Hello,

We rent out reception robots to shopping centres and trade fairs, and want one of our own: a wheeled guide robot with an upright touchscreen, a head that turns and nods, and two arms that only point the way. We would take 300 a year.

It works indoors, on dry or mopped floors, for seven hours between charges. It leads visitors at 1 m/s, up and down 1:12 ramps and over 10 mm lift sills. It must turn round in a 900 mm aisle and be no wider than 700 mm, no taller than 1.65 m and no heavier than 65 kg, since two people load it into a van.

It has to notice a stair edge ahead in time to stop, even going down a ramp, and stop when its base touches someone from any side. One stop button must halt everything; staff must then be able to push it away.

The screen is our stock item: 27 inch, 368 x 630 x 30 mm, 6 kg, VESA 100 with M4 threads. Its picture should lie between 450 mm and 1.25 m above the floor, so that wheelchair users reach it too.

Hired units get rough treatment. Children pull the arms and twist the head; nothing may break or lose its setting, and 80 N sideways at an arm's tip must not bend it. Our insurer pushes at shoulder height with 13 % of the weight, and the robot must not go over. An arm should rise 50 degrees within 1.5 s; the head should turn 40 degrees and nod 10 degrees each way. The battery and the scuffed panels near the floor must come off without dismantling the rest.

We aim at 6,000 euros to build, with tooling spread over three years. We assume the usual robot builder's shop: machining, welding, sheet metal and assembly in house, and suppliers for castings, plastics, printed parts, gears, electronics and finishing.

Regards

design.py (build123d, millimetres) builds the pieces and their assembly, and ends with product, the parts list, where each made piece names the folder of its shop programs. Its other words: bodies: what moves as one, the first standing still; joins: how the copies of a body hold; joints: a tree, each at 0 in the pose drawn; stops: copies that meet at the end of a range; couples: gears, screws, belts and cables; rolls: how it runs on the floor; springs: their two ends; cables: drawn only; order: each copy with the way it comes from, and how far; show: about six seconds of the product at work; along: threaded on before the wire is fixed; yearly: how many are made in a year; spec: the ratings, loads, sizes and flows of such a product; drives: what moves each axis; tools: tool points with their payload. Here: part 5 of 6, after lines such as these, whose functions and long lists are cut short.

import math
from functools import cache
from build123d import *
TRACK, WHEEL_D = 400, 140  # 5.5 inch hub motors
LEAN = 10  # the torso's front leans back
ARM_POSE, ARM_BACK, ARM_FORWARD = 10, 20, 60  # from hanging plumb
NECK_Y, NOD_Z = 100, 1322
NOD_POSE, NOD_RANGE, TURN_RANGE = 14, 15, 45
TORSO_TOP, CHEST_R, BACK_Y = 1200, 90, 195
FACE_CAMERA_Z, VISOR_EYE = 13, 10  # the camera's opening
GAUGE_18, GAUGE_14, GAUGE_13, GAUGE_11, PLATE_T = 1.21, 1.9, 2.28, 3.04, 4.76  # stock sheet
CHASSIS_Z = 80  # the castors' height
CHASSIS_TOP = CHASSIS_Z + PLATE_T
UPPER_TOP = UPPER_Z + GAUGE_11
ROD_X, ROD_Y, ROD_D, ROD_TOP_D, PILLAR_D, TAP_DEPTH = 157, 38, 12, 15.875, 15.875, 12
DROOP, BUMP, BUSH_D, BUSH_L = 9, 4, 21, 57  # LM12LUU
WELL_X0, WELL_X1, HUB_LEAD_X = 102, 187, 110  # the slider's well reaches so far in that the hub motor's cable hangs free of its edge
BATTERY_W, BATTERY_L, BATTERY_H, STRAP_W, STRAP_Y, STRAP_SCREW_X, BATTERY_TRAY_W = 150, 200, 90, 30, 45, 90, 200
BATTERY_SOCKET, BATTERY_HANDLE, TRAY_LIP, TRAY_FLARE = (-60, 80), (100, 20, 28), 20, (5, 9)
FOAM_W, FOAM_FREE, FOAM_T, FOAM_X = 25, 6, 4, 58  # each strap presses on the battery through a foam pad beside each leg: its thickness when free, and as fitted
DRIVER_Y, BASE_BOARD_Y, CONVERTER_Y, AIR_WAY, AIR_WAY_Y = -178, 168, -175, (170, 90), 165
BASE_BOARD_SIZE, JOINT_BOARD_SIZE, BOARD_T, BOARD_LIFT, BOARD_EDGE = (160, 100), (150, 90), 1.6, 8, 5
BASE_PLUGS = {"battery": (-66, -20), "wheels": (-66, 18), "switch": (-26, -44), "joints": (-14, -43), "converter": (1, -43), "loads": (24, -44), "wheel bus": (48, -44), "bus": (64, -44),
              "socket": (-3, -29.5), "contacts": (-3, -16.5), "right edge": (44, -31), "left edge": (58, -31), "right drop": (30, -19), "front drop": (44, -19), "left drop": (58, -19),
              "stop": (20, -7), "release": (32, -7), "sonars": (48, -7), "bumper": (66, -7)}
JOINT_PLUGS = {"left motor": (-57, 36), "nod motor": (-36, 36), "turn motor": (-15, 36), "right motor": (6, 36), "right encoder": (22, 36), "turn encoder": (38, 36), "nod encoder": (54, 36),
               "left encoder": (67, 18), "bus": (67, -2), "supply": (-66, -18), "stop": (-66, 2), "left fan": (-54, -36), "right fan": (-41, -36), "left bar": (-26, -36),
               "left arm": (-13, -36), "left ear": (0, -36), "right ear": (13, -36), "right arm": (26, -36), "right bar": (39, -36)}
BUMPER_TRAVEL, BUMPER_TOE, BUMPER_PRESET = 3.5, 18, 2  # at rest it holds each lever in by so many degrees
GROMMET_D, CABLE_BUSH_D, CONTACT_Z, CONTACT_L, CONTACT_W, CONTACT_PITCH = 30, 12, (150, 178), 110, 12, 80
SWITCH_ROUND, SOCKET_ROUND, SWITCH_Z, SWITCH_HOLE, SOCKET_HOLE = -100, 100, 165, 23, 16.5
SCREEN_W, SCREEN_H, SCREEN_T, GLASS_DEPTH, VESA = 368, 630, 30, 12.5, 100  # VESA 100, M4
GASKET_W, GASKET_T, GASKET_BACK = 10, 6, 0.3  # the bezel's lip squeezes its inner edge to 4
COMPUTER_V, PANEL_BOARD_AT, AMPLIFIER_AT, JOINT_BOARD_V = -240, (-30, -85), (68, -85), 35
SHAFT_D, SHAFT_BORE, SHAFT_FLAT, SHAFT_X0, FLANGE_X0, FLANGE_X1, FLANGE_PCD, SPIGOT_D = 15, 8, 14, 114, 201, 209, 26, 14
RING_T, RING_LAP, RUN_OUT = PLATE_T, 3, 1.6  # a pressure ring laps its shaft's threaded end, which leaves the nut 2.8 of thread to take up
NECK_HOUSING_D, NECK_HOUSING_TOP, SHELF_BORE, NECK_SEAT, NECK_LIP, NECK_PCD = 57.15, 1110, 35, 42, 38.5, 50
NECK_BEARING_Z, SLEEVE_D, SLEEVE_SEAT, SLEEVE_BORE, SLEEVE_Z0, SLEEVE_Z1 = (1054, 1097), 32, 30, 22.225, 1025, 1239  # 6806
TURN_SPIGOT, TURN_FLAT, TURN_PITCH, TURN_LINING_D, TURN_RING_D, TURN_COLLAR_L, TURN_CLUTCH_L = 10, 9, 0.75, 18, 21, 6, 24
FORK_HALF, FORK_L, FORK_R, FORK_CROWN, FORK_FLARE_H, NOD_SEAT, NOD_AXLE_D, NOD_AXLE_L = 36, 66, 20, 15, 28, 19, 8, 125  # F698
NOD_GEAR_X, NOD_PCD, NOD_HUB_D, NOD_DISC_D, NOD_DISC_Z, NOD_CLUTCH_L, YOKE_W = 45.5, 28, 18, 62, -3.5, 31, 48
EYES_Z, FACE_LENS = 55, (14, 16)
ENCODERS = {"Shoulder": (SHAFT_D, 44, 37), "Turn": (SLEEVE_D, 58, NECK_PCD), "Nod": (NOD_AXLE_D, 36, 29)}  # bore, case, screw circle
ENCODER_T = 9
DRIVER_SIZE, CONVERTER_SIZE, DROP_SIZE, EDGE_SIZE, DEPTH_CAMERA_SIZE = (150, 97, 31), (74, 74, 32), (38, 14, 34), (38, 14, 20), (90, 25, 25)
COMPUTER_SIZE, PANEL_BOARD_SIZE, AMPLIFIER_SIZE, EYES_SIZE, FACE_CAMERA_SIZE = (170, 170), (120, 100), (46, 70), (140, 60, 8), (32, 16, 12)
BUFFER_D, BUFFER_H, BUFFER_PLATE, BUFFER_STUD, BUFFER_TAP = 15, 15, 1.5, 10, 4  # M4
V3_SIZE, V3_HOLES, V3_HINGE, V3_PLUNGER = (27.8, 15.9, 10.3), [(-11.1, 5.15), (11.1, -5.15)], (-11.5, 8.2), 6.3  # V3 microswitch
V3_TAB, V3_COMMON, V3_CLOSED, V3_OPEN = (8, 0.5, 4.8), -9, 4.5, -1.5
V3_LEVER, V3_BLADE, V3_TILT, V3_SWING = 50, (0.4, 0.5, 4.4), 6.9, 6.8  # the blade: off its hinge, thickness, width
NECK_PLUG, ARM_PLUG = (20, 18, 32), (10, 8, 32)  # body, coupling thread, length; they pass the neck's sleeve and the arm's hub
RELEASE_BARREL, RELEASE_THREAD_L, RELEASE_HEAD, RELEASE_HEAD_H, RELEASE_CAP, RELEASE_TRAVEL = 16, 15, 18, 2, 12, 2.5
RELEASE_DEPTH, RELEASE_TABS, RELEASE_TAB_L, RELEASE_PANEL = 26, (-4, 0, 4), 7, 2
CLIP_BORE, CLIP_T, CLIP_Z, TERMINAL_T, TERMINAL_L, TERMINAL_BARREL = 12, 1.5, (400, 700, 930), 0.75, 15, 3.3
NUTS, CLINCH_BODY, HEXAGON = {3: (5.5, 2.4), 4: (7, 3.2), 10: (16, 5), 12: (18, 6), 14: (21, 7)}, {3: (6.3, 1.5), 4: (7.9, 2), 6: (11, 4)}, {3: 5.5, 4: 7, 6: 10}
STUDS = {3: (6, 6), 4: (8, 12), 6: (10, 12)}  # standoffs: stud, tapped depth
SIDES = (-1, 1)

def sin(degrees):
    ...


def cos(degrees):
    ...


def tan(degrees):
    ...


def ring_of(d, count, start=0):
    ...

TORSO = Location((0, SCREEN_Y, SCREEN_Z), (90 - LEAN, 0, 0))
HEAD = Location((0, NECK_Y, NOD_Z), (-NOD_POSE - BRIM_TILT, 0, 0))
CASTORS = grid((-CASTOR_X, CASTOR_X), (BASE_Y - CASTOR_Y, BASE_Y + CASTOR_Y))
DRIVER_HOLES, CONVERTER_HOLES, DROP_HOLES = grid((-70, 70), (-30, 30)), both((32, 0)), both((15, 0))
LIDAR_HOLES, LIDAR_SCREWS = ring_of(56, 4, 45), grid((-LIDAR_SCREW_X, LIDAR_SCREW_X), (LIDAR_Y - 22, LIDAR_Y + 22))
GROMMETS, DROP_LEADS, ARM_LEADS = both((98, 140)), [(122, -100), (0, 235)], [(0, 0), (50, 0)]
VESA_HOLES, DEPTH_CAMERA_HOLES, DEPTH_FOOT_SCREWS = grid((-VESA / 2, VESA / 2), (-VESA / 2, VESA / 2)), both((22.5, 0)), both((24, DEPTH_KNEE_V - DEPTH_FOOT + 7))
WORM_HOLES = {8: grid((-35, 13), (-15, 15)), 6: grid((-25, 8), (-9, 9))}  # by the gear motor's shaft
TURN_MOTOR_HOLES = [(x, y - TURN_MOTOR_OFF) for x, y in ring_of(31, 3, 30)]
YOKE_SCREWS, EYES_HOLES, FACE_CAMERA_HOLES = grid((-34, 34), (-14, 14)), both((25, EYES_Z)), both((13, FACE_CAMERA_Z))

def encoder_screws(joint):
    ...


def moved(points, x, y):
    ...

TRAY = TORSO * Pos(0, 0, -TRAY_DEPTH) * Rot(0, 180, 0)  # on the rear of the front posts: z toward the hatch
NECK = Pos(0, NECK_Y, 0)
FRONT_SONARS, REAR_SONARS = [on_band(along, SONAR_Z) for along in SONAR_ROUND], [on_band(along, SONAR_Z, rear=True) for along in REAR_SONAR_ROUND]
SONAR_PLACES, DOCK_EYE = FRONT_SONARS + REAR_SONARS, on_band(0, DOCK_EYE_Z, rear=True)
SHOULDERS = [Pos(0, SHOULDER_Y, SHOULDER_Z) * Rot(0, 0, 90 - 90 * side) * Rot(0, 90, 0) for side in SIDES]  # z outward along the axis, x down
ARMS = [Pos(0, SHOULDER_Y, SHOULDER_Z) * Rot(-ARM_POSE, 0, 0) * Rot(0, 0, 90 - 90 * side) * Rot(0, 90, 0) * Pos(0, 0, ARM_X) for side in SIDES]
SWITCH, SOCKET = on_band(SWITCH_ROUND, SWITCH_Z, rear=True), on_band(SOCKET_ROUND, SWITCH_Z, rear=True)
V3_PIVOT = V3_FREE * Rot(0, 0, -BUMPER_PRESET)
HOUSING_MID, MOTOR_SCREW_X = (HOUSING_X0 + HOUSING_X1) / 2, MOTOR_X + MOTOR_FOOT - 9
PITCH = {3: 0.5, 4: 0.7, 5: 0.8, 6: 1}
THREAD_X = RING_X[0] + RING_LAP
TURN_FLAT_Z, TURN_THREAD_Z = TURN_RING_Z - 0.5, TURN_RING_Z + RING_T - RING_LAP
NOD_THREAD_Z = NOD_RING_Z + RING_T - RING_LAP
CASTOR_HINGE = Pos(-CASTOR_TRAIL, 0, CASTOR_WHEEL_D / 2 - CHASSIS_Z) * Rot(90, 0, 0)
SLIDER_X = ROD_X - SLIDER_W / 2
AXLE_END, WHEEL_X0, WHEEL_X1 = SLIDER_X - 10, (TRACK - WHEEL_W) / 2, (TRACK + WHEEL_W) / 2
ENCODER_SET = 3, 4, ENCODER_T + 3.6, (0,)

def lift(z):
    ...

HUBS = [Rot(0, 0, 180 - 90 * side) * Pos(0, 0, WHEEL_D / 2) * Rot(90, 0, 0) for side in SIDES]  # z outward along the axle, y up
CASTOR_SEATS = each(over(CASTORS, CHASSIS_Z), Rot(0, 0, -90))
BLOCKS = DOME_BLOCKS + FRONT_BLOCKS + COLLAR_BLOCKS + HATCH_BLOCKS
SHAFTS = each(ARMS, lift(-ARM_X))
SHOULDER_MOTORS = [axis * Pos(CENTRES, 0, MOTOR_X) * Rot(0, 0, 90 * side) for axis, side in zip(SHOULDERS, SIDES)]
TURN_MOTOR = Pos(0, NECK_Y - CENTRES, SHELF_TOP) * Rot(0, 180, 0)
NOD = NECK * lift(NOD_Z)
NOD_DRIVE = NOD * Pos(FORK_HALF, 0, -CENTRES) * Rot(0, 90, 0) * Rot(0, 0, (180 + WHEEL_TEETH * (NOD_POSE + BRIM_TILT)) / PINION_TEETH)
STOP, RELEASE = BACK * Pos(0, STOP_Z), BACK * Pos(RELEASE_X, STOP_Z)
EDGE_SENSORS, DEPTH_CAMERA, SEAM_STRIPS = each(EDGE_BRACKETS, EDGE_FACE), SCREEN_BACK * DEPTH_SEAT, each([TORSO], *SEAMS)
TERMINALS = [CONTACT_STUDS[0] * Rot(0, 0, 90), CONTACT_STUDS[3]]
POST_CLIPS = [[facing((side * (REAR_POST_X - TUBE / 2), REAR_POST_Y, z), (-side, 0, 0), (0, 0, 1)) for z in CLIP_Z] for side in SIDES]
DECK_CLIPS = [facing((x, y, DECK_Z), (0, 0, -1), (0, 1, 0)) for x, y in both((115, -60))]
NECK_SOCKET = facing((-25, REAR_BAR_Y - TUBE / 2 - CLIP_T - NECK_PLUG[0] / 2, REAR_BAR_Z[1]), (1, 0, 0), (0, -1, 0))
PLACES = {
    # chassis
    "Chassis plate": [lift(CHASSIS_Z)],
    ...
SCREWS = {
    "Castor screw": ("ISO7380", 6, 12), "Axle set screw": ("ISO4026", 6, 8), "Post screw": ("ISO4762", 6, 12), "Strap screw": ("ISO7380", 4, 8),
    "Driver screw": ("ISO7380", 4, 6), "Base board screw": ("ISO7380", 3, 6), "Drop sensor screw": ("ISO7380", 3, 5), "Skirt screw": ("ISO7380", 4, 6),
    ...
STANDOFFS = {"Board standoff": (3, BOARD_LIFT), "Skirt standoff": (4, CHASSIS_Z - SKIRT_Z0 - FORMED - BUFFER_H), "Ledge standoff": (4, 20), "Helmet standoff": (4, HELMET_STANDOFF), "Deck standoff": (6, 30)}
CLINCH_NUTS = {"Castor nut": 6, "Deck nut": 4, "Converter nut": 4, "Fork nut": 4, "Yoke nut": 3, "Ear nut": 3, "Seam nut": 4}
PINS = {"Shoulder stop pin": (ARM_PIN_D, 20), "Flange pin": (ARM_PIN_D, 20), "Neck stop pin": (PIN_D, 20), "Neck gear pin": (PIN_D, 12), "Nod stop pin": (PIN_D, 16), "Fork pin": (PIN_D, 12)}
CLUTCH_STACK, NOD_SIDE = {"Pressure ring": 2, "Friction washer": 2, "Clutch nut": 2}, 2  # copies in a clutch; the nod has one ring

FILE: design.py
def copies(*names, side=None):
    """All copies of those pieces, or those of the robot's right (0), its left (1) or the nod's clutch (2)."""
    out = []
    for name in names:
        every = [f"{name}-{k + 1}" for k in range(len(PLACES[name]))]
        share = CLUTCH_STACK.get(name, len(every) // 2)
        out += every if side is None else every[side * share:(side + 1) * share]
    return out


def some(name, *numbers):
    return [f"{name}-{k}" for k in numbers]


def place_of(copy):
    name, number = copy.rsplit("-", 1)
    return PLACES[name][int(number) - 1]


def point(place, *at):
    return [round(c, 3) for c in (place * Pos(*at or (0, 0, 0))).position]


def way(place, *along):
    return [round(c, 5) for c in (place * Pos(*along or (0, 0, 1))).position - place.position]


def made(name, material, finish, **more):
    return {name: {"folder": name.lower().replace(" ", "_"), "material": material, "finish": finish, **more}}


def bought(name, what, material, finish, grams, **more):
    return {name: {"bought": what, "material": material, "finish": finish, "grams": grams, **more}}


def thread(d, z0, z1, x=0, y=0, male=False, pitch=None):
    return {"male": male, "d": d, "pitch": pitch or PITCH[d], "from": [x, y, z0], "to": [x, y, z1]}


def tapped(points, d, depth):
    return [thread(d, 0, depth, x, y) for x, y in points]


def encoder(joint):
    return f"hollow-shaft absolute magnetic encoder {ENCODERS[joint][1]} x {ENCODER_T}, bore {ENCODERS[joint][0]}, 12 bit PWM, 5 V 0.1 W"


def hub_thread(joint):
    r, (d, wall, z, angles) = ENCODERS[joint][0] / 2, ENCODER_SET
    return {"male": False, "d": d, "pitch": PITCH[d], "from": [r + wall, 0, z], "to": [r, 0, z]}


WHITE, GLOW, BLACK, STEEL_PAINT = "white plastic", "#7fe8f5 plastic", "black plastic", "dark grey paint"
SHEET, BAR, MILD = "aluminium 5052-H32", "aluminium 6061-T6", "mild steel S235"
HUB_MOTOR = "brushless hub motor 5.5 inch, 24 V 150 W, 4 N m, with spring-applied brake 3 N m 24 V 7 W, Hall sensors, encoder and solid tyre"
CASTOR = "swivel castor, top plate 60 x 60, 80 high, 63 x 20 polyurethane, 50 kg"
BUFFER, BUMP_SWITCH = "rubber buffer mount 15 x 15 M4, stud 10 mm and tapped hole", "lever microswitch V3, long lever 50 mm, 5 A 250 V"
SHOULDER_GEAR_MOTOR, NOD_GEAR_MOTOR = "self-locking worm gear motor 5840-31, 24 V 0.6 A, 10 rpm, 3.5 N m", "self-locking worm gear motor 4632-370, 12 V 0.3 A, 30 rpm, 0.5 N m"
TURN_GEAR_MOTOR, STOP_BUTTON = "spur gear motor 37-520, 12 V 0.6 A, 35 rpm, 0.7 N m", "emergency stop button, 22 mm hole, 40 mm mushroom, twist release, 2 NC, 10 A"
ROCKER, GX16, AXIAL_FAN = "round rocker switch, hole 23, on-off, 16 A, for a 3 mm panel", "charging socket GX16, 2 pins, 7 A, for a 3 mm panel", "axial fan 80 x 80 x 25, 12 V 2 W, 64 m3/h"
PUSH_BUTTON = "panel push button 16 mm, momentary, flush, 3 A"

PIECES = {
    **made("Skirt", "ABS", "grey plastic"),
    **{k: v for name in ("Sensor band", "Dome", "Torso front", "Torso back", "Hatch", "Fixing block", "Helmet", "Face shell", "Arm shell", "Arm root") for k, v in made(name, "ABS", WHITE).items()},
    **made("Collar", "ABS", "#d8dadd plastic"),
    **made("Neck cover", "ABS", "#b8bcc2 plastic"),
    **made("Neck ball", "ABS", BLACK),
    **made("Crown cap", "ABS", "#b8bcc2 plastic"),
    **made("Visor", "PC", "#14181e smoked see-through plastic"),  # a grade that passes 30 % of the light: the eyes shine through it
    **made("Ear pod", "PC", GLOW),
    **made("Arm diffuser", "PC", GLOW),
    **made("Arm light plate", "acrylic", "#bff4fa plastic"),
    **made("Ear cap", "acrylic", WHITE),
    **made("Arm cover", "acrylic", WHITE),
    **made("Depth window", "acrylic", BLACK),
    **made("Right rail", "aluminium 6063-T6", "#9a9ea4 paint"),
    **made("Left rail", "aluminium 6063-T6", "#9a9ea4 paint"),
    **made("Charging contact", "copper", "nickel"),
    **made("Chassis plate", MILD, "zinc steel"),
    **{k: v for name in ("Frame foot", "Frame cap", "Front post", "Rear post", "Front bar", "Rear bar", "Screen plate") for k, v in made(name, MILD, STEEL_PAINT).items()},
    **{k: v for name in ("Battery tray", "Battery strap", "Lidar bracket", "Edge bracket", "Depth bracket", "Electronics tray") for k, v in made(name, "galvanised steel DX51D", "zinc steel").items()},
    **{k: v for name in ("Lidar deck", "Upper deck", "Shoulder plate", "Arm spine", "Neck fork", "Head yoke", "Head bridge", "Seam strip") for k, v in made(name, SHEET, "aluminium").items()},
    **{k: v for name in ("Slider", "Pillar", "Shoulder housing", "Shoulder spacer", "Arm hub", "Neck housing", "Neck spacer", "Neck sleeve", "Neck hub", "Nod hub") for k, v in made(name, BAR, "aluminium").items()},
    **made("Motor bracket", "steel DC01", "zinc steel"),
    **{k: v for name in ("Pressure ring", "Turn pressure ring") for k, v in made(name, "stainless steel 304", "stainless steel").items()},
    **{k: v for name in ("Guide rod", "Shoulder pinion", "Head pinion", "Turn pinion") for k, v in made(name, "steel C45", "blackened steel").items()},
    **made("Shoulder shaft", "steel C45", "blackened steel", threads=[thread(14, SHAFT_X0, THREAD_X - RUN_OUT, male=True, pitch=1)]),
    **made("Nod clutch hub", "steel C45", "blackened steel", threads=[thread(14, NOD_CLUTCH_L, NOD_THREAD_Z + RUN_OUT, male=True, pitch=1)]),
    **made("Turn clutch hub", "steel C45", "blackened steel", threads=[thread(TURN_SPIGOT, TURN_CLUTCH_L, TURN_THREAD_Z, male=True, pitch=TURN_PITCH)]),
    **made("Clutch gear", "brass C360", "brass"),
    **made("Neck gear", "aluminium 7075-T6", "aluminium"),
    **made("Nod gear", "aluminium 7075-T6", "aluminium"),
    **made("Wheel spring", "spring steel", "zinc steel"),
    **made("Base board", "FR4", "green"),
    **made("Joint board", "FR4", "green"),

    **{name: {"bought": f"{standard} {'' if standard in ('TAPPING', 'WOOD') else 'M'}{d}x{length}"} for name, (standard, d, length) in SCREWS.items()},
    **{name: {"bought": f"CLINCH M{d}"} for name, d in CLINCH_NUTS.items()},
    **{name: {"bought": f"hardened dowel pin {d} m6 x {length}, steel, ISO 8734", "material": "hardened steel, 60 HRC", "finish": "ground steel"} for name, (d, length) in PINS.items()},
    **bought("Nod axle", f"ground shaft {NOD_AXLE_D} h6 x {NOD_AXLE_L}, ends chamfered", "stainless steel", "ground steel", 49),
    **{name: {"bought": f"brass standoff M{d} x {length} with a stud of {STUDS[d][0]}, hexagon {HEXAGON[d]}", "material": "brass", "finish": "brass",
              "threads": [thread(d, 0, -STUDS[d][0], male=True), thread(d, length, length - STUDS[d][1])]} for name, (d, length) in STANDOFFS.items()},
    **{name: {"bought": what} for name, what in {
        "Axle washer": "ISO7089 M12", "Spring seat": "ISO7089 M12", "Contact spring washer": "DIN137 M3", "Axle nut": "ISO4035 M12", "Clutch nut": "ISO4035 M14x1", "Contact nut": "ISO4032 M3", "Speaker nut": "ISO4032 M3", "Fan nut": "ISO4032 M4",
        "Ledge nut": "ISO4032 M4", "Turn clutch nut": "ISO4035 M10x0.75", "Bump switch nut": "ISO4032 M3",
        "Block insert": "INSERT M4x8", "Helmet insert": "INSERT M4x8", "Tray standoff": "STANDOFF M3x8", "Shoulder bearing outer": "BEARING 6902", "Shoulder bearing inner": "BEARING 6902"}.items()},
    **bought("Neck bearing outer", "ball bearing 6806 ZZ, 30 x 42 x 7", "bearing steel", "steel", 15),
    **bought("Neck bearing inner", "ball bearing 6806 ZZ, 30 x 42 x 7", "bearing steel", "steel", 10),
    **bought("Nod bearing outer", "flanged ball bearing F698 ZZ, 8 x 19 x 6", "bearing steel", "steel", 6),
    **bought("Nod bearing inner", "flanged ball bearing F698 ZZ, 8 x 19 x 6", "bearing steel", "steel", 2.5),
    **bought("Nod shim", "shim rings DIN 988 8 x 14, a stack of 1.4", "steel", "steel", 1.1),
    **bought("Shoulder circlip", "bore circlip DIN 472 28 x 1.2, groove 29.4 x 1.3", "spring steel", "blackened steel", 1.8, flexible=True),
    **bought("Neck bore circlip", "bore circlip DIN 472 42 x 1.75, groove 44.5 x 1.85", "spring steel", "blackened steel", 5.4, flexible=True),
    **bought("Neck shaft circlip", "shaft circlip DIN 471 30 x 1.5, groove 28.6 x 1.6", "spring steel", "blackened steel", 3.2, flexible=True),
    **{k: v for name in ("Disc spring", "Nod disc spring") for k, v in bought(name, "disc spring DIN 2093 C, 28 x 14.2 x 0.8, 801 N", "spring steel", "blackened steel", 2.9).items()},
    **bought("Friction washer", "friction washer 30 x 15.3 x 1, organic lining", "phenolic laminate", "brown plastic", 1),
    **bought("Turn disc spring", "disc spring DIN 2093 C 20, 0.5 thick, 1.15 high when free, fitted at 220 N", "spring steel", "blackened steel", 0.9),
    **bought("Turn friction washer", "friction washer 18 x 10.3 x 1, organic lining", "phenolic laminate", "brown plastic", 0.3),
    **bought("Buffer stud", BUFFER, "zinc steel", "zinc steel", 2.9, threads=[thread(4, 0, -BUFFER_STUD, male=True)]),
    **bought("Buffer rubber", BUFFER, "rubber", "black rubber", 2.4),
    **bought("Buffer nut", BUFFER, "zinc steel", "zinc steel", 2.3, threads=[thread(4, BUFFER_H, BUFFER_H - BUFFER_TAP)]),
    **bought("Bump switch", BUMP_SWITCH, "PBT-GF30", BLACK, 6.1),
    **bought("Bump switch lever", BUMP_SWITCH, "stainless steel 304", "stainless steel", 1),
    **bought("Bump switch washer", "large washer ISO 7093 for M3, 9 x 0.8, zinc steel", "zinc steel", "zinc steel", 0.35),
    **bought("Slider bush", "linear ball bush 12 x 21 x 57, long, 657 N", "bearing steel", "ground steel", 80),
    **bought("Contact sleeve", "spacer sleeve for M3, 6 x 3, brass", "brass", "brass", 0.5),
    **bought("Contact washer", "large washer ISO 7093 for M3, 9 x 0.8, brass", "brass", "brass", 0.4),
    **bought("Fork spacer", "spacer sleeve for M4, 8 x 4, aluminium", "aluminium", "aluminium", 0.4),
    **bought("Screen gasket", f"closed-cell foam tape {GASKET_W} x {GASKET_T}, self-adhesive, with a slip film on its face", "foam", "black rubber", 12),
    **bought("Battery pad", f"closed-cell foam pad {FOAM_W} x {FOAM_W}, self-adhesive, {FOAM_FREE} thick when free, squeezed to {FOAM_T}", "foam", "black rubber", 0.5),
    **bought("Neck socket", "circular cable socket, 19 pins, keyed, 3 A, in a self-adhesive holder", "PA6", BLACK, 18, threads=[thread(NECK_PLUG[1], 7, 0, male=True, pitch=0.75)]),
    **bought("Neck plug", "circular cable plug, 19 pins, keyed, 3 A", "PA6", BLACK, 16, threads=[thread(NECK_PLUG[1], 0, 7, pitch=0.75)]),
    **bought("Arm socket", "circular socket M8, 3 pins, keyed, 3 A, for an 8 mm bore", "PA6", BLACK, 2, threads=[thread(ARM_PLUG[1], 9, 2, male=True, pitch=1)]),
    **bought("Arm plug", "circular cable plug M8, 3 pins, keyed, 3 A", "PA6", BLACK, 4, threads=[thread(ARM_PLUG[1], 0, 7, pitch=1)]),
    **bought("Rivet nut", "blind rivet nut M4, flat head, sheet 0.5-3, steel", "zinc steel", "zinc steel", 1.4, threads=[thread(4, -5.5, -10)]),
    **{k: v for name in ("Chassis bush", "Arm bush") for k, v in bought(name, "snap-in cable bush for a 12 mm hole, 10 mm bore, 4.8 mm panel", "PA6", BLACK, 0.4).items()},
    **bought("Cable clip", "self-adhesive cable clip for bundles to 12 mm", "PA6", BLACK, 1.2),
    **bought("Contact terminal", "insulated ring tongue for an M3 stud and 1.5 mm2 wire, 19 A", "copper, tinned", "tin", 0.5),
    **bought("Grommet", "rubber grommet for a 30 mm hole, 30 x 24, 3 mm panel", "rubber", "black rubber", 4),
    **bought("Castor plate", CASTOR, "zinc steel", "zinc steel", 86),
    **bought("Castor fork", CASTOR, "zinc steel", "zinc steel", 105),
    **bought("Castor wheel", CASTOR, "rubber", "grey rubber", 65),
    **bought("Hub motor stator", HUB_MOTOR, "steel", "steel", 1300, threads=[thread(12, AXLE_END, SLIDER_X, male=True, pitch=1.75)]),
    **bought("Hub motor rotor", HUB_MOTOR, "aluminium", "black paint", 1000),
    **bought("Hub motor brake", HUB_MOTOR, "steel", "zinc steel", 450),
    **bought("Tyre", HUB_MOTOR, "rubber", "black rubber", 300),
    **bought("Shoulder motor", SHOULDER_GEAR_MOTOR, "zinc alloy", "zinc steel", 399, threads=tapped(WORM_HOLES[8], 4, -6)),
    **bought("Shoulder motor shaft", SHOULDER_GEAR_MOTOR, "steel", "steel", 10),
    **bought("Nod motor", NOD_GEAR_MOTOR, "zinc alloy", "zinc steel", 151, threads=tapped(WORM_HOLES[6], 3, -5)),
    **bought("Nod motor shaft", NOD_GEAR_MOTOR, "steel", "steel", 5),
    **bought("Turn motor", TURN_GEAR_MOTOR, "steel", "zinc steel", 175, threads=tapped(TURN_MOTOR_HOLES, 3, -4)),
    **bought("Turn motor shaft", TURN_GEAR_MOTOR, "steel", "steel", 7),
    **bought("Shoulder encoder", encoder("Shoulder"), "aluminium", "black paint", 26),
    **bought("Shoulder encoder rotor", encoder("Shoulder"), "steel", "steel", 9),
    **bought("Turn encoder", encoder("Turn"), "aluminium", "black paint", 35),
    **bought("Turn encoder rotor", encoder("Turn"), "aluminium", "aluminium", 14, threads=[hub_thread("Turn")]),
    **bought("Nod encoder", encoder("Nod"), "aluminium", "black paint", 20, threads=tapped(encoder_screws("Nod"), 3, ENCODER_T)),
    **bought("Nod encoder rotor", encoder("Nod"), "aluminium", "aluminium", 4, threads=[hub_thread("Nod")]),
    **bought("Battery", "lithium-ion battery pack 25.2 V 40 Ah, 56 cells 21700 of 5 Ah, with protection board, thermistor and keyed socket", "ABS", "#2a4f9a plastic", 6100),
    **bought("Wheel driver", "dual hub motor servo driver 24 V, 15 A a channel, 30 A peak, CAN, with enable input and brake terminals", "aluminium", "black paint", 430),
    **bought("Converter", "DC-DC converter 24 V to 12 V, 15 A, 180 W", "aluminium", "aluminium", 290),
    **bought("Drop sensor", "infrared drop sensor 5 V 0.1 W, 20 to 150 mm", "ABS", BLACK, 12),
    **bought("Edge sensor", "time-of-flight range sensor 5 V 0.4 W, 0.2 to 3 m, 2 degree beam, 100 Hz", "ABS", BLACK, 8),
    **bought("Dock receiver", "infrared receiver for a charging dock's beacon, RS-485, 5 V 0.1 W", "ABS", BLACK, 6),
    **bought("Lidar", "scanning lidar 76 x 41, 905 nm, 18 m, 5 V 2.5 W", "ABS", BLACK, 190, threads=tapped(LIDAR_HOLES, 3, 5)),
    **bought("Ultrasonic sensor", "ultrasonic range sensor, sender and receiver 10 mm, 40 kHz, RS-485, 5 V 0.1 W", "ABS", BLACK, 12),
    **bought("Touchscreen", "open-frame touchscreen 27 inch, 1080 x 1920, 12 V 30 W, VESA 100", "glass", "#16304f plastic", 6000, threads=tapped(VESA_HOLES, 4, 8)),
    **bought("Depth camera", "depth camera 90 x 25 x 25, 87 x 58 degrees, USB, 5 V 2.5 W", "ABS", BLACK, 75, threads=tapped(DEPTH_CAMERA_HOLES, 3, 5)),
    **bought("Eye display", "LCD module 140 x 60, 5 V 1.5 W", "glass", "#1d5fd0 plastic", 85, threads=tapped(moved(EYES_HOLES, 0, -EYES_Z), 3, 5)),
    **bought("Face camera", "camera module 2 megapixel, USB, 5 V 1 W", "ABS", BLACK, 10, threads=tapped(moved(FACE_CAMERA_HOLES, 0, -FACE_CAMERA_Z), 3, 5)),
    **bought("Microphone bar", "linear array of four microphones in a rubber boot, USB, 5 V 0.5 W", "ABS", BLACK, 25),
    **bought("Navigation computer", "Mini-ITX computer with heat sink, 12 V 20 W", "FR4", "green", 620),
    **bought("Interface board", "ARM computer board with heat sink and Wi-Fi, 12 V 8 W", "FR4", "green", 150),
    **bought("Amplifier", "class D audio amplifier board 12 V, 2 x 10 W", "FR4", "green", 35),
    **bought("Aerial", "self-adhesive film aerial 2.4 and 5 GHz", "FR4", BLACK, 3),
    **bought("Speaker", "full-range loudspeaker 78 x 78 x 38, 4 ohm, 10 W, with gasket", "zinc steel", "black paint", 180),
    **bought("Fan", AXIAL_FAN, "PBT-GF30", BLACK, 44),
    **bought("Fan rotor", AXIAL_FAN, "PBT-GF30", "dark grey plastic", 30),
    **bought("Light bar", "LED light bar 660 x 16 x 7, opal, 12 V 3 W, self-adhesive", "PC", GLOW, 70),
    **bought("Blade light strip", "LED strip 230 x 10, blue, 12 V 1.2 W, self-adhesive", "FR4", WHITE, 5),
    **bought("Pad light strip", "LED strip 250 x 10, blue, side-emitting, 12 V 1.2 W, self-adhesive", "FR4", WHITE, 5),
    **bought("Ear light ring", "LED ring 60 x 46, blue, 12 V 0.7 W, self-adhesive", "FR4", WHITE, 4),
    **bought("Main switch", ROCKER, "PA6", BLACK, 6),
    **bought("Main switch rocker", ROCKER, "PC", BLACK, 2.5),
    **bought("Charge socket", GX16, "zinc alloy", "nickel", 12, threads=[thread(16, 0, 11.5, male=True, pitch=1)]),
    **bought("Charge socket nut", GX16, "brass", "nickel", 1.4, threads=[thread(16, 0, 2, pitch=1)]),
    **bought("Stop button", STOP_BUTTON, "PA6", BLACK, 14, threads=[thread(22, -13, -0.5, male=True, pitch=1.5)]),
    **bought("Stop button head", STOP_BUTTON, "PA6", "red plastic", 14),
    **bought("Stop button nut", STOP_BUTTON, "PA6", "grey plastic", 4, threads=[thread(22, 0, 6, pitch=1.5)]),
    **bought("Stop button contacts", STOP_BUTTON, "PA6", "grey plastic", 28),
    **bought("Release button", PUSH_BUTTON, "stainless steel 304", "stainless steel", 13.7, threads=[thread(RELEASE_BARREL, 0, -RELEASE_THREAD_L, male=True, pitch=1)]),
    **bought("Release button cap", PUSH_BUTTON, "stainless steel 304", "stainless steel", 2.3),
    **bought("Release button nut", PUSH_BUTTON, "nickel brass", "nickel", 2.4, threads=[thread(RELEASE_BARREL, -RELEASE_PANEL, -RELEASE_PANEL - 3, pitch=1)]),
}

HANDS = list(enumerate(("right", "left")))
CASTOR_NUMBERS = range(1, len(CASTORS) + 1)
BODIES = {
    "base": copies("Chassis plate"),
    **{f"{hand} slider": copies("Slider", "Slider bush", "Spring seat", "Hub motor stator", "Hub motor brake", "Axle washer", "Axle nut", "Axle set screw", side=k) for k, hand in HANDS},
    **{f"{hand} wheel": copies("Hub motor rotor", "Tyre", side=k) for k, hand in HANDS},
    **{f"castor {part} {k}": some(f"Castor {part}", k) for k in CASTOR_NUMBERS for part in ("fork", "wheel")},
    **{f"{hand} arm": copies("Shoulder shaft", "Flange pin", "Shoulder bearing inner", "Shoulder spacer", "Shoulder encoder rotor", "Pressure ring", "Friction washer", "Clutch gear",
                             "Disc spring", "Clutch nut", "Arm socket", "Arm plug", "Arm hub", "Arm spine", "Arm bush", "Arm shell", "Arm root", "Arm diffuser", "Arm hub screw", "Arm shell screw", "Blade light strip",
                             "Pad light strip", "Arm light plate", "Light plate screw", "Arm cover", side=k) for k, hand in HANDS},
    **{f"{hand} pinion": copies("Shoulder motor shaft", "Shoulder pinion", "Shoulder set screw", side=k) for k, hand in HANDS},
    "neck": copies("Neck sleeve", "Neck bearing inner", "Neck spacer", "Neck gear", "Neck gear set screw", "Neck shaft circlip", "Turn encoder rotor", "Neck hub", "Neck set screw",
                   "Neck cover", "Neck ball", "Neck fork", "Fork spacer", "Fork pin", "Fork nut", "Fork screw", "Nod bearing outer", "Nod encoder", "Nod encoder screw", "Nod motor",
                   "Nod motor screw") + ["Neck gear pin-1", "Encoder set screw-1"],
    "turn pinion": copies("Turn motor shaft", "Turn clutch hub", "Turn pinion", "Turn friction washer", "Turn pressure ring", "Turn disc spring", "Turn clutch nut") + ["Pinion set screw-1"],
    "nod pinion": ["Nod motor shaft-1", "Head pinion-1", "Pinion set screw-2"],
    "head": copies("Nod axle", "Nod bearing inner", "Nod encoder rotor", "Nod hub", "Nod shim", "Nod stop pin", "Nod clutch hub", "Nod gear", "Nod hub screw", "Nod set screw", "Head yoke", "Yoke nut", "Yoke screw", "Head bridge",
                   "Eye display", "Face camera", "Face screw", "Helmet", "Crown cap", "Helmet insert", "Helmet standoff", "Helmet screw", "Face shell", "Visor", "Ear nut", "Ear light ring",
                   "Ear pod", "Ear screw", "Ear cap", "Nod disc spring") + copies(*CLUTCH_STACK, side=NOD_SIDE) + ["Encoder set screw-2"],
    **{f"bump lever {k + 1}": [lever] for k, lever in enumerate(copies("Bump switch lever"))},
    "stop head": copies("Stop button head"),
    "release cap": copies("Release button cap"),
    "rocker": copies("Main switch rocker"),
}

def joined(how, small, large):
    """The first copies, shared out evenly among the second."""
    small, large = (copies(names) if isinstance(names, str) else names for names in (small, large))
    return [[copy, large[k * len(large) // len(small)], how] for k, copy in enumerate(small)]


def all_joined(how, *pairs):
    return [join for pair in pairs for join in joined(how, *pair)]


JOINS = [
    *all_joined("press", ("Castor nut", "Chassis plate"), ("Deck nut", "Lidar deck"), ("Converter nut", "Upper deck"), ("Fork nut", "Neck fork"), ("Yoke nut", "Head yoke"),
                ("Ear nut", "Head bridge"), ("Seam nut", "Seam strip"), ("Tray standoff", "Electronics tray"),  # self-clinching
                ("Slider bush", "Slider"),  # a push fit, J7
                ("Fork pin", "Neck hub"),
                ("Shoulder stop pin", "Shoulder housing"), ("Flange pin", "Shoulder shaft"), ("Neck stop pin", "Shoulder plate"), ("Neck gear pin", "Neck gear"), ("Nod stop pin", "Nod hub"),
                ("Shoulder bearing outer", "Shoulder housing"), ("Neck bearing outer", "Neck housing"), ("Nod bearing outer", "Neck fork")),
    *all_joined("press", ("Neck bearing inner", "Neck sleeve"), ("Nod bearing inner", "Nod axle")),  # push fits, which come apart for service
    *all_joined("press", ("Block insert", "Fixing block"), ("Helmet insert", "Helmet")),  # knurled, and melted in
    *all_joined("glue", (some("Fixing block", 1, 2, 3, 4), "Dome"), (some("Fixing block", *range(5, 11)), "Torso front"), (some("Fixing block", *range(11, 15)), "Torso back"),
                ("Depth window", "Torso front"), ("Microphone bar", "Torso front"), ("Ultrasonic sensor", "Sensor band"), ("Dock receiver", "Sensor band"), ("Visor", "Face shell"),
                ("Crown cap", "Helmet"), ("Arm socket", "Shoulder shaft")),
    *all_joined("glue", ("Right rail", "Torso front"), ("Left rail", "Torso front"), ("Light bar", "Torso front"), ("Aerial", "Torso back"), ("Ear light ring", "Face shell"),
                ("Blade light strip", "Arm spine"), ("Pad light strip", "Arm shell"), (some("Cable clip", *range(1, 7)), "Rear post"), ("Neck socket", ["Rear bar-2"]),
                (some("Cable clip", 7, 8), "Lidar deck"), ("Seam strip", "Torso front"), ("Screen gasket", "Touchscreen"),
                ("Battery pad", "Battery strap")),  # by double-sided tape, whose thickness is left out
    *joined("glue", "Shoulder encoder rotor", "Shoulder shaft"),  # by retaining compound, which wicks in before the clutch is stacked
    *all_joined("glue", ("Ear cap", "Ear pod"), ("Arm cover", "Arm light plate")),  # by tape that peels off, to reach the screws under them
    *[join for post in ("Front post", "Rear post") for plate in ("Frame foot", "Frame cap") for join in joined("weld", post, plate)],
    *[[bar, post, "weld"] for end in ("Front", "Rear") for bar in copies(f"{end} bar") for post in copies(f"{end} post")],
    *joined("weld", "Front bar", "Screen plate"),
    *all_joined("crimp", (some("Rivet nut", 1, 2, 3, 4), "Rear bar"), (some("Rivet nut", 6, 8, 5, 7), "Front post")),
    *all_joined("snap", ("Main switch", "Sensor band"), ("Chassis bush", "Chassis plate"), ("Arm bush", "Arm spine")),
]


def joint(name, on, place, axis=None, moves=None, kind="hinge", **more):
    return {"name": name, "type": kind, "on": on, "moves": moves or name, "at": point(place), "axis": axis or way(place), **more}


ACROSS, FORWARD_SWING, UPRIGHT = [1, 0, 0], [-1, 0, 0], [0, 0, 1]
# The ranges of shoulders and head are the controller's; stop pins meet one degree beyond them.
ARM_RANGE, NOD_LIMITS = [-ARM_BACK - ARM_POSE, ARM_FORWARD - ARM_POSE], [-NOD_RANGE - NOD_POSE, NOD_RANGE - NOD_POSE]
JOINTS = [
    *[joint(f"{hand} springing", "base", HUBS[k] * lift(ROD_X), UPRIGHT, f"{hand} slider", "slide", range=[-DROOP, BUMP]) for k, hand in HANDS],
    *[joint(f"{hand} wheel", f"{hand} slider", HUBS[k] * lift(TRACK / 2), ACROSS) for k, hand in HANDS],
    *[joint(f"castor fork {k}", "base", CASTOR_SEATS[k - 1]) for k in CASTOR_NUMBERS],
    *[joint(f"castor wheel {k}", f"castor fork {k}", CASTOR_SEATS[k - 1] * CASTOR_HINGE, ACROSS) for k in CASTOR_NUMBERS],
    *[joint(f"{hand} shoulder", "base", SHOULDERS[k] * lift(HOUSING_MID), FORWARD_SWING, f"{hand} arm", range=ARM_RANGE) for k, hand in HANDS],
    *[joint(f"{hand} pinion", "base", SHOULDER_MOTORS[k], FORWARD_SWING) for k, hand in HANDS],
    joint("head turn", "base", NECK * lift(NECK_HOUSING_TOP), UPRIGHT, "neck", range=[-TURN_RANGE, TURN_RANGE]),
    joint("turn pinion", "base", TURN_MOTOR, UPRIGHT),
    joint("head nod", "neck", NOD, FORWARD_SWING, "head", range=NOD_LIMITS),
    joint("nod pinion", "neck", NOD_DRIVE, FORWARD_SWING),
    *[joint(f"bump lever {k + 1}", "base", seat * V3_PIVOT, [0, 0, -1], range=[0, V3_SWING - BUMPER_PRESET]) for k, seat in enumerate(PLACES["Bump switch"])],
    joint("stop button", "base", STOP, way(STOP, 0, 0, -1), "stop head", "slide", range=[0, 5]),
    joint("release button", "base", RELEASE, way(RELEASE, 0, 0, -1), "release cap", "slide", range=[0, RELEASE_TRAVEL]),
    joint("main switch", "base", SWITCH, way(SWITCH, -1, 0, 0), "rocker", range=[0, 20]),
]


# ---------------------------------------------------------------- order of assembly
def first(name, side=None):
    return [{"put": copies(name, side=side)}]


def put(what, along=(0, 0, 1), travel=None, side=None, also=()):
    """Each copy comes from that way in its own frame; those from one way go in together. The other parts of a unit come with it."""
    steps = {}
    for copy in copies(what, side=side) if isinstance(what, str) else what:
        name, number = copy.rsplit("-", 1)
        direction = way(place_of(copy), *along)
        step = steps.setdefault(copy if also else tuple(direction), {"put": [], "from": direction, "travel": travel or (SCREWS[name][2] + 6 if name in SCREWS else 30)})
        step["put"] += [copy, *[f"{other}-{number}" for other in also]]
    return list(steps.values())


def aside(name, steps, direction=None, travel=0, **more):
    """A group that is built on the bench, and then put in."""
    flat = [step for part in steps for step in part]
    return [{"group": name, "steps": flat}, {"put": [f"@{name}"], **({"from": direction, "travel": travel} if direction else more)}]


BELOW, BEHIND = (0, 0, -1), [0, 1, 0]


def blocks(*numbers, along=(0, 0, 1)):
    return [step for k in numbers for step in aside(f"block {k}", [[{"put": some("Fixing block", k)}], put(some("Block insert", k), travel=12)], way(BLOCKS[k - 1], *along), 30)]


def clutch_spring(side):
    return [*put(copies("Disc spring", "Nod disc spring")[side:side + 1]), *[step for nut in copies("Clutch nut", side=side) for step in put([nut])]]


def wheel_unit(k, hand):
    return aside(f"{hand} wheel unit", [
        first("Slider", k), put("Slider bush", travel=65, side=k), put("Hub motor stator", travel=50, side=k, also=("Hub motor rotor", "Hub motor brake", "Tyre")),
        put("Axle set screw", side=k), put("Axle washer", side=k), put("Axle nut", side=k)], UPRIGHT, 100)


def shoulder_unit(k, hand):
    bearing, ring, washer = (copies(name, side=k) for name in ("Shoulder bearing outer", "Pressure ring", "Friction washer"))
    return aside(f"{hand} shoulder drive", [
        first("Motor bracket", k), put("Shoulder motor", BELOW, side=k, also=("Shoulder motor shaft",)), put("Shoulder motor screw", side=k),
        put("Shoulder pinion", side=k), put("Shoulder set screw", side=k)], UPRIGHT, 60) + put([copy for copy in copies("Motor bracket screw")[k::2]]) + aside(f"{hand} shoulder unit", [
            first("Shoulder housing", k), put("Shoulder stop pin", side=k), put(bearing[:1], travel=50, also=("Shoulder bearing inner",)), put("Shoulder spacer", travel=40, side=k),
            put(bearing[1:], also=("Shoulder bearing inner",)), put("Shoulder circlip", side=k), put("Shoulder encoder", side=k, also=("Shoulder encoder rotor",)),
            put("Shoulder encoder screw", side=k), aside(f"{hand} shaft", [first("Shoulder shaft", k), put("Flange pin", side=k)], way(SHAFTS[k]), 100),
            put(ring[1:], BELOW, 40), put(washer[1:], BELOW, 40), put("Clutch gear", BELOW, 40, k), put(washer[:1], BELOW), put(ring[:1], BELOW),
            clutch_spring(k)], UPRIGHT, 100)


def arm_unit(k, hand):
    return [*put("Arm socket", side=k), *put("Arm plug", side=k), *put("Arm hub", travel=50, side=k), *aside(f"{hand} blade", [
        first("Arm shell", k), aside(f"{hand} spine", [first("Arm spine", k), put("Arm bush", side=k)], way(ARMS[k], 0, 0, -1), 30),
        put("Blade light strip", side=k), put("Arm root", BELOW, 50, k), put("Arm diffuser", BELOW, 50, k),
        put("Arm shell screw", travel=50, side=k), put("Pad light strip", side=k)], way(ARMS[k]), 60),
        *put("Arm hub screw", travel=110, side=k), *put("Arm light plate", side=k), *put("Light plate screw", side=k), *put("Arm cover", side=k)]


ORDER = [step for part in [
    first("Chassis plate"), put("Castor nut"), put("Castor plate", BELOW, also=("Castor fork", "Castor wheel")), put("Castor screw"),
    put("Chassis bush"), put("Drop sensor"), put("Drop sensor screw"), put("Skirt standoff"), put("Buffer stud", also=("Buffer rubber", "Buffer nut")),
    put("Bump switch", also=("Bump switch lever",)), put("Bump switch screw"), put("Bump switch washer", travel=12), put("Bump switch nut", travel=12),
    *[wheel_unit(k, hand) for k, hand in HANDS], put("Spring seat"), put("Wheel spring"), put("Guide rod", travel=140), put("Pillar"), put("Post screw"),
    put("Wheel driver"), put("Driver screw"), put("Battery tray"), put("Battery", travel=140),
    *[aside(f"{end} strap", [first("Battery strap", k), put("Battery pad", side=k)], UPRIGHT, 140) for k, end in enumerate(("front", "rear"))], put("Strap screw", travel=140),
    aside("lidar deck", [
        first("Lidar deck"), put("Deck nut"), put(some("Grommet", 1, 2)), put(some("Cable clip", 7, 8)),
        aside("lidar", [first("Lidar bracket"), put("Lidar"), put("Lidar screw")], [0, 0, -1], 40), put("Lidar bracket screw")], UPRIGHT, 40),
    put("Deck standoff"),
    aside("band", [
        first("Sensor band"), put("Ledge standoff"), put("Ledge nut"), put("Ultrasonic sensor", BELOW, 10), put("Dock receiver", BELOW, 10), put("Charging contact"), put("Contact screw"),
        *[put(f"Contact {part}", travel=12) for part in ("sleeve", "washer", "terminal", "spring washer", "nut")],
        put("Main switch", also=("Main switch rocker",)), put("Charge socket", BELOW, 16), put("Charge socket nut")], UPRIGHT, 160),
    put(some("Band screw", 1, 2, 3, 4)), put(some("Band screw", 5, 6, 7, 8), travel=145),
    aside("dome", [
        first("Dome"), blocks(1, 2, 3, 4, along=(-1, 0, 0)),
        aside("upper deck", [
            first("Upper deck"), put("Converter nut"), put(some("Grommet", 3, 4)), put("Converter"), put("Converter screw"), put("Board standoff"), put("Base board"), put("Base board screw"),
            *[aside(f"{hand} edge sensor", [first("Edge bracket", k), put("Edge sensor", side=k), put("Edge sensor screw", side=k)], UPRIGHT, 30) for k, hand in HANDS],
            put("Edge bracket screw")], [0, 0, -1], 60),
        put("Dome screw")], UPRIGHT, 40),
    aside("frame", [
        first("Frame foot"), put("Front post", (0, -sin(LEAN), cos(LEAN))), put("Rear post"), put(["Frame cap-1"], BELOW), put(["Frame cap-2"]),
        put("Front bar", (-1, 0, 0)), put("Rear bar", (0, 1, 0)), put("Screen plate"), put("Rivet nut"), put(some("Cable clip", *range(1, 7))),
        put("Neck socket", (0, 1, 0))], UPRIGHT, 180),
    put("Frame screw", travel=220),
    put("Touchscreen"), put("Screen screw"), put("Screen gasket"),
    aside("depth camera", [first("Depth bracket"), put("Depth camera"), put("Depth camera screw")], way(TORSO), 50), put("Depth bracket screw", travel=40),
    aside("tray", [
        first("Electronics tray"), put("Tray standoff", BELOW), put("Navigation computer"), put("Interface board"), put("Amplifier"), put("Joint board"), put("Module screw")], BEHIND, 320),
    put("Tray screw"),
    aside("shoulders", [
        first("Shoulder plate"), put("Neck stop pin", BELOW), *[shoulder_unit(k, hand) for k, hand in HANDS], put("Housing screw"),
        aside("neck bearings", [
            first("Neck housing"), put(["Neck bearing outer-1"], travel=70, also=("Neck bearing inner",)), put("Neck spacer", travel=70),
            put(["Neck bearing outer-2"], also=("Neck bearing inner",)), put("Neck bore circlip"), put("Neck sleeve", travel=100),
            put("Turn encoder", travel=140, also=("Turn encoder rotor",)), put("Turn encoder screw"), put(["Encoder set screw-1"])], UPRIGHT, 40),
        put("Neck housing screw"), put("Turn motor", BELOW, also=("Turn motor shaft",)), put("Turn motor screw"), put("Turn clutch hub"), put(["Pinion set screw-1"], travel=10),
        aside("neck gear", [first("Neck gear"), put("Neck gear pin")], [0, 0, -1], 40), put("Neck shaft circlip"), put("Neck gear set screw"),
        *[put([copy]) for copy in ("Turn friction washer-1", "Turn pinion-1", "Turn friction washer-2", *copies("Turn pressure ring", "Turn disc spring", "Turn clutch nut"))]], UPRIGHT, 120),
    put("Shoulder plate screw"),
    aside("front", [
        first("Torso front"), blocks(5, 6, 7, 8, along=(-1, 0, 0)), blocks(9, 10), put("Depth window", BELOW), put("Microphone bar", BELOW),
        put("Right rail", (-1, 1, 1)), put("Left rail", (1, 1, 1)), put("Light bar"),
        *[aside(f"{hand} seam strip", [first("Seam strip", k), put("Seam nut", side=k)], way(SEAM_STRIPS[k], 0, 0, -1), 30) for k, hand in HANDS]], path=[way(TORSO, 0, 95, 0), way(TORSO, 0, 0, 260)]),
    put("Front screw", travel=35),
    put("Collar", travel=80), put("Collar screw", travel=40),
    *[arm_unit(k, hand) for k, hand in HANDS],
    aside("head", [
        first("Neck fork"), put("Fork nut", travel=8), put("Nod bearing outer", also=("Nod bearing inner",)), put("Nod encoder", travel=10, also=("Nod encoder rotor",)), put("Nod encoder screw"),
        put("Nod motor", BELOW, 20, also=("Nod motor shaft",)), put("Nod motor screw"), put("Head pinion"), put(["Pinion set screw-2"]),
        aside("yoke", [
            first("Head yoke"), put("Yoke nut"), aside("nod stops", [first("Nod hub"), put("Nod stop pin", BELOW)], ACROSS, 20),
            aside("nod clutch", [first("Nod clutch hub"), put(["Friction washer-5"], travel=35), put("Nod gear", travel=35), put(["Friction washer-6"])], [-1, 0, 0], 30),
            put("Nod shim")], UPRIGHT, 70),  # grease keeps the shims on the hub until the axle is in
        put("Nod axle", travel=140),  # it lines the hubs up before they are clamped
        put("Nod hub screw"), put("Pressure ring", side=NOD_SIDE), clutch_spring(NOD_SIDE), put("Nod set screw"), put(["Encoder set screw-2"]),
        aside("bridge", [first("Head bridge"), put("Ear nut"), put("Eye display"), put("Face camera"), put("Face screw")], way(HEAD), 100), put("Yoke screw"),
        aside("helmet", [first("Helmet"), put("Helmet insert"), put("Helmet standoff"), put("Crown cap")], way(HEAD), 80), put("Helmet screw"), put("Neck ball", BELOW, 60),
        aside("face", [first("Face shell"), put("Visor", (0, 1, 1)), put("Ear light ring")], way(HEAD, 0, 0, -1), 180),
        put("Ear pod", (1, 0, 1), 50), put("Ear screw", travel=40), put("Ear cap"), put("Neck cover", BELOW), put("Fork spacer", BELOW),
        aside("neck hub", [first("Neck hub"), put("Fork pin")], [0, 0, -1], 30), put("Fork screw")], UPRIGHT, 60),
    put("Neck set screw", travel=50), [{"put": copies("Neck plug"), "path": [[15, 0, 0], [0, 0, -40], [0, 80, 0]]}],
    aside("back", [
        first("Torso back"), blocks(11, 12, 13, 14), put("Aerial"), put("Stop button", also=("Stop button head",)), put("Stop button nut"), put("Stop button contacts", BELOW),
        put("Release button", also=("Release button cap",)), put("Release button nut", BELOW, 40)], way(TORSO, 0, 0, -1), 220),
    put("Back screw"), put("Seam screw"),
    aside("hatch", [
        first("Hatch"), put("Fan", also=("Fan rotor",)), put("Fan nut", (1, 0, 0), 9), put("Fan screw"), put("Speaker"), put("Speaker screw"), put("Speaker nut")], BEHIND, 60),
    put("Hatch screw"), put("Skirt", BELOW, 110), put("Skirt screw"),
] for step in part]


# ---------------------------------------------------------------- cables
def cable(d, *stations, finish="black rubber"):
    """A cable from corner to corner, each corner rounded. A body's name hands the rest of the way to that body."""
    body, corners, through = "base", [], []
    for station in stations:
        if isinstance(station, str):
            body = station
        else:
            corners.append((body, Vector(station)))
    legs = [b - a for (_, a), (_, b) in zip(corners, corners[1:])]
    for k, (body, corner) in enumerate(corners):
        near = legs[max(k - 1, 0):k + 1]
        ease = min(4 * d * tan(near[0].get_angle(near[-1]) / 2) + d, *[leg.length * (0.95 if leg in (legs[0], legs[-1]) else 0.48) for leg in near]) * (len(near) - 1)
        for leg, side in zip(near, SIDES):
            through.append([body, [round(c, 1) for c in corner + leg.normalized() * side * ease], [round(c, 3) for c in leg.normalized()]])
    return {"d": d, "finish": finish, "through": through}


def along(frame, *points):
    return [point(frame, *at) for at in points]


def base_plug(name, z, pin=0):
    """From the plug, or from a pin so far beside its middle, straight up to that height."""
    x, y = moved([BASE_PLUGS[name]], pin, BASE_BOARD_Y)[0]
    return [(x, y, UPPER_TOP + BOARD_LIFT + BOARD_T), (x, y, z)]


def joint_plug(name, rise=55):
    x, v = JOINT_PLUGS[name]
    return along(TRAY, (x, v + JOINT_BOARD_V, BOARD_LIFT + BOARD_T), (x, v + JOINT_BOARD_V, rise))


MODULES = {"computer": ((0, COMPUTER_V), COMPUTER_SIZE), "interface": (PANEL_BOARD_AT, PANEL_BOARD_SIZE), "amplifier": (AMPLIFIER_AT, AMPLIFIER_SIZE)}


def socket(module, x, edge, rise=60):
    """A socket on a bought board's lower (-1) or upper (1) edge."""
    (x0, v0), (w, l) = MODULES[module]
    return along(TRAY, *[(x0 + x, v0 + edge * (l / 2 - 7), z) for z in (BOARD_LIFT + BOARD_T + 14, rise)])


def patch(d, start, end):
    return cable(d, *start, *end[::-1])


def mirrored(side, *points):
    return [(side * x, y, z) for x, y, z in points]


def through(clip, seat, run=1):
    """Through a clip, in one of the six seats round its bore."""
    x, z = ring_of(CLIP_BORE / 2, 6)[seat]
    return along(clip, *[(x, 30 * run * end, CLIP_T + CLIP_BORE / 2 + z) for end in SIDES])


def up_the_post(k, seat, first, last):
    """Through those clips of the right (0) or left (1) rear post."""
    return [at for clip in POST_CLIPS[k][first:last + 1] for at in through(clip, seat)]


def down_the_decks(side, seat, top, z):
    """From one height to the other through both grommets, in one of the seven seats of their bores."""
    x, y = moved([*ring_of(GROMMET_D / 2, 6), (0, 0)], *GROMMETS[side > 0])[seat]
    return [(x, y, top), (x, y, z)]


def to_the_base(name, top, side, seat, z, pin=0):
    return base_plug(name, top, pin) + down_the_decks(side, seat, top, z)


def to_the_neck(seat):
    return along(NECK_SOCKET, *[(*ring_of(NECK_PLUG[0] / 2, 6)[seat], -NECK_PLUG[2] - back) for back in (25, 0)])


def up_the_neck(seat, x, y, top):
    """From the plug on the rear bar in a slack loop to the sleeve, in which it twists as the head turns."""
    lead = along(NECK_SOCKET, *[(*ring_of(NECK_PLUG[0] / 2, 6)[seat], NECK_PLUG[2] + on) for on in (0.5, 35)])
    return [*lead, (x, NECK_Y + y, SLEEVE_Z0 - 75), (x, NECK_Y + y, SLEEVE_Z0), "neck", (x, NECK_Y + y, top)]


def bump_tabs(k):
    """From a bump switch's common tab, and from its normally closed one, up and away from the skirt."""
    (length, height, t), seat = V3_SIZE, PLACES["Bump switch"][k]
    return (along(seat, (V3_COMMON, -height / 2 - V3_TAB[0], t / 2), (V3_COMMON, -32, t / 2), (V3_COMMON, -48, 18)),
            along(seat, (length / 2 + V3_TAB[0], V3_CLOSED, t / 2), (34, V3_CLOSED, t / 2), (34, -24, 18)))


def bump_loop(right, left, pin, way_there, across=()):
    """Down through the right grommets, through two switches in a row, and up through the left."""
    (right_common, right_closed), (left_common, left_closed) = bump_tabs(right), bump_tabs(left)
    down, up = ([*to_the_base("bumper", 270 + pin, side, seat, BUMP_LEAD_Z + pin / 2, pin + 1.25 * side), *mirrored(side, *way_there)] for side, seat in ((-1, 4), (1, 3)))
    return [cable(1.6, *down, *right_common[::-1]), cable(1.6, *right_closed, *across, *left_common[::-1]), cable(1.6, *up, *left_closed[::-1])]


def next_sensor(a, b, eye=9):
    return cable(3, *along(a, (0, -eye, -17), (0, -eye, -35)), *along(b, (0, eye, -35), (0, eye, -17)))


DRIVER_SIDE, DRIVER_Z, BATTERY_TOP = DRIVER_HOLES[1][0] - 4.4, CHASSIS_TOP + 18, CHASSIS_TOP + GAUGE_18 + BATTERY_H
CONVERTER_BACK, CONVERTER_Z = CONVERTER_Y + CONVERTER_SIZE[1] / 2, UPPER_TOP + 14
BUMP_LEAD_Z, DROP_LEAD_Z = CHASSIS_TOP + 18, CHASSIS_Z - 16
STOP_BACK, SCREEN_DEPTH, POLES = BACK_Y - 47, GLASS_DEPTH + SCREEN_T, ((-3.6, "black rubber"), (3.6, "red rubber"))

# Supply rails
#   25.2 V   battery, 40 Ah, 40 A peak through its protection board -> base board (two cores of 6 mm2). Charged at 29.4 V, 5 A from the two contacts or the
#            socket, each through its own diode and sensed by itself, and then a 7.5 A fuse: neither inlet is live from the other, and it doesn't drive with the cord in.
#   25.2 V   wheels: 30 A fuse and stop relay on the base board -> wheel driver (two cores of 4 mm2), 12 A at rated torque, 30 A peak. The controller
#            checks that this rail is dead, charges it through 22 ohm, and only then closes the relay.
#   25.2 V   electronics: 10 A fuse and main switch -> converter (1.5 mm2), joint board (5 mm), and the base board's 5 V (1 A) and 3.3 V.
#   25.2 V   stop circuit: from there a 1.1 A resetting fuse -> stop button's first contact -> relay coil, driver's enable input and brakes, 0.7 A in all.
#   12 V     converter, 15 A -> a resetting fuse on the base board for each of navigation computer 2.1 A and interface board 0.95 A (with their USB loads), amplifier 2 A and
#            touchscreen 2.5 A (0.5 mm2 each). That loom branches beside the computer; its branches are drawn from the computer's sockets
#   25.2 V   joint motors: joint board's 7 A fuse -> stop button's second contact -> four bridges, each limited to 1.3 A; the two 12 V motors get half duty.
#   12 V     joint board's own, 2 A -> fans 0.4 A and lights 1 A, each group on a low-side switch; its 5 V (1 A) feeds the four encoders.
#   5 V      USB of the two computers -> lidar, depth camera, face camera, eye display, microphones.
# Drives and inputs
#   Hub motors: wheel driver; phases, Halls, encoder and brake in one 6 mm cable through each hollow axle.
#   Their brakes: springs apply them, 2 x 3 N m against 3.3 N m on a 1:12 ramp. The base board lifts them only while it drives, by way of the driver's
#   terminals, and a 24 V clamp lets their current die at once. The release button beside the stop button lifts them while it is held, to push the robot when it is off.
#   Bumper: the normally closed contacts of its front and of its rear pair of switches make two loops (1.6 mm wires) to two inputs of the base board.
#   An open loop, or a broken wire, stops the wheels and drops the brakes; the robot then only creeps away from that end.
#   Shoulder, turn and nod motors: joint board's bridges, 3 mm cables. Their absolute encoders: its timer inputs, 3 mm cables.
#   Stop button: contact 1 feeds the wheel relay's coil, the driver's enable input and the brakes (4 mm cable to the base board), so that a welded relay
#   still leaves it stopped; contact 2 lies in the joint motors' supply (5 mm, yellow, on a plug that fits nowhere else).
#   Ultrasonic sensors and dock receiver: base board's RS-485, one after the other. Drop and edge sensors: five inputs of the base board.
#   CAN bus: wheel driver - base board - navigation computer - joint board. Ethernet joins the two computers.
#   The RS-485 and CAN lines have a TVS array at each plug of the two boards. The three-core CAN leads, the fans and the lights take JST PH plugs,
#   which fit no socket of a sensor or a motor (JST XH).
#   Fans and lights: joint board. Loudspeakers: amplifier. Aerials, screen, microphones, eyes and face camera: interface board.
#   The head's six leads part at one plug on the rear bar, and each arm's lead at a plug in its hub.
# The loops that let the hatch and the back shell be laid aside, and the housings of the boards' plugs, are left out
CABLES = [
    # base; all but the battery's own keep clear of its way out
    *[cable(5.5, *[(BATTERY_SOCKET[0] + pin, BATTERY_SOCKET[1], z) for z in (BATTERY_TOP + 6, 296)], *base_plug("battery", 296, pin)[::-1], finish=finish) for pin, finish in POLES],
    *[cable(4.5, *to_the_base("wheels", 290 + pin, -1, 1 + (pin < 0), 128 - pin, pin), (-124, 90, 128 - pin), (-124, -100, 128 - pin), (-112, DRIVER_Y - 12, DRIVER_Z - pin),
            (-DRIVER_SIDE, DRIVER_Y - 12, DRIVER_Z - pin), finish=finish) for pin, finish in POLES],
    cable(5, *to_the_base("wheel bus", 282, 1, 5, 112), (124, 80, 112), (124, -90, 112), (104, DRIVER_Y - 12, DRIVER_Z), (DRIVER_SIDE, DRIVER_Y - 12, DRIVER_Z)),
    *[cable(6, *mirrored(side, (DRIVER_SIDE, DRIVER_Y + 20, DRIVER_Z), (122, DRIVER_Y + 20, DRIVER_Z), (122, -140, 180)), *through(DECK_CLIPS[k], 1), (HUB_LEAD_X * side, 0, 150),
            f"{hand} slider", *mirrored(side, (HUB_LEAD_X, 0, WHEEL_D / 2), (AXLE_END + 6, 0, WHEEL_D / 2))) for side, (k, hand) in zip(SIDES, HANDS)],
    cable(5, *to_the_base("switch", 306, 1, 2, SWITCH_Z), *along(SWITCH, (0, 0, -55), (0, 0, -25))),
    cable(4, *to_the_base("socket", 306, -1, 5, SWITCH_Z), *along(SOCKET, (0, 0, -50), (0, 0, -15))),
    *[cable(3, *to_the_base("contacts", 312 + 4 * k, -1, 6 * k, CONTACT_Z[k] - 38 * (1 - k), 5 * k - 2.5), *along(terminal, *[(x, 0, TERMINAL_BARREL / 2) for x in (38, TERMINAL_L)]))
      for k, terminal in enumerate(TERMINALS)],
    cable(3, *to_the_base("sonars", 278, 1, 0, 160), (122, 110, 160), (122, -130, 160), *along(FRONT_SONARS[-1], (0, 9, -50), (0, 9, -17))),
    *[next_sensor(a, b) for a, b in zip(FRONT_SONARS[:0:-1], FRONT_SONARS[-2::-1])],
    cable(3, *along(FRONT_SONARS[0], (0, -9, -17), (0, -9, -40)), (-220, -100, 175), (-220, 150, 175), *along(REAR_SONARS[1], (0, 9, -45), (0, 9, -17))),
    cable(3, *along(REAR_SONARS[1], (0, -9, -17), (0, -9, -40)), *along(DOCK_EYE, (4, 0, -40), (4, 0, -17))),
    cable(3, *along(DOCK_EYE, (-4, 0, -17), (-4, 0, -40)), *along(REAR_SONARS[0], (0, -9, -40), (0, -9, -17))),
    cable(3, *to_the_base("front drop", 286, 1, 4, 102), (122, 90, 102), (122, -100, 102), *[(x, y, DROP_LEAD_Z) for x, y in (DROP_LEADS[0], (70, -102), (0, -190), (0, -215))]),
    *bump_loop(0, 1, -3.75, [(131, 90, BUMP_LEAD_Z), (131, -150, BUMP_LEAD_Z)], [(side * 100, DRIVER_Y, CHASSIS_TOP + DRIVER_SIZE[2] + 8) for side in SIDES]),
    *bump_loop(2, 3, 3.75, [(120, 200, BUMP_LEAD_Z)]),
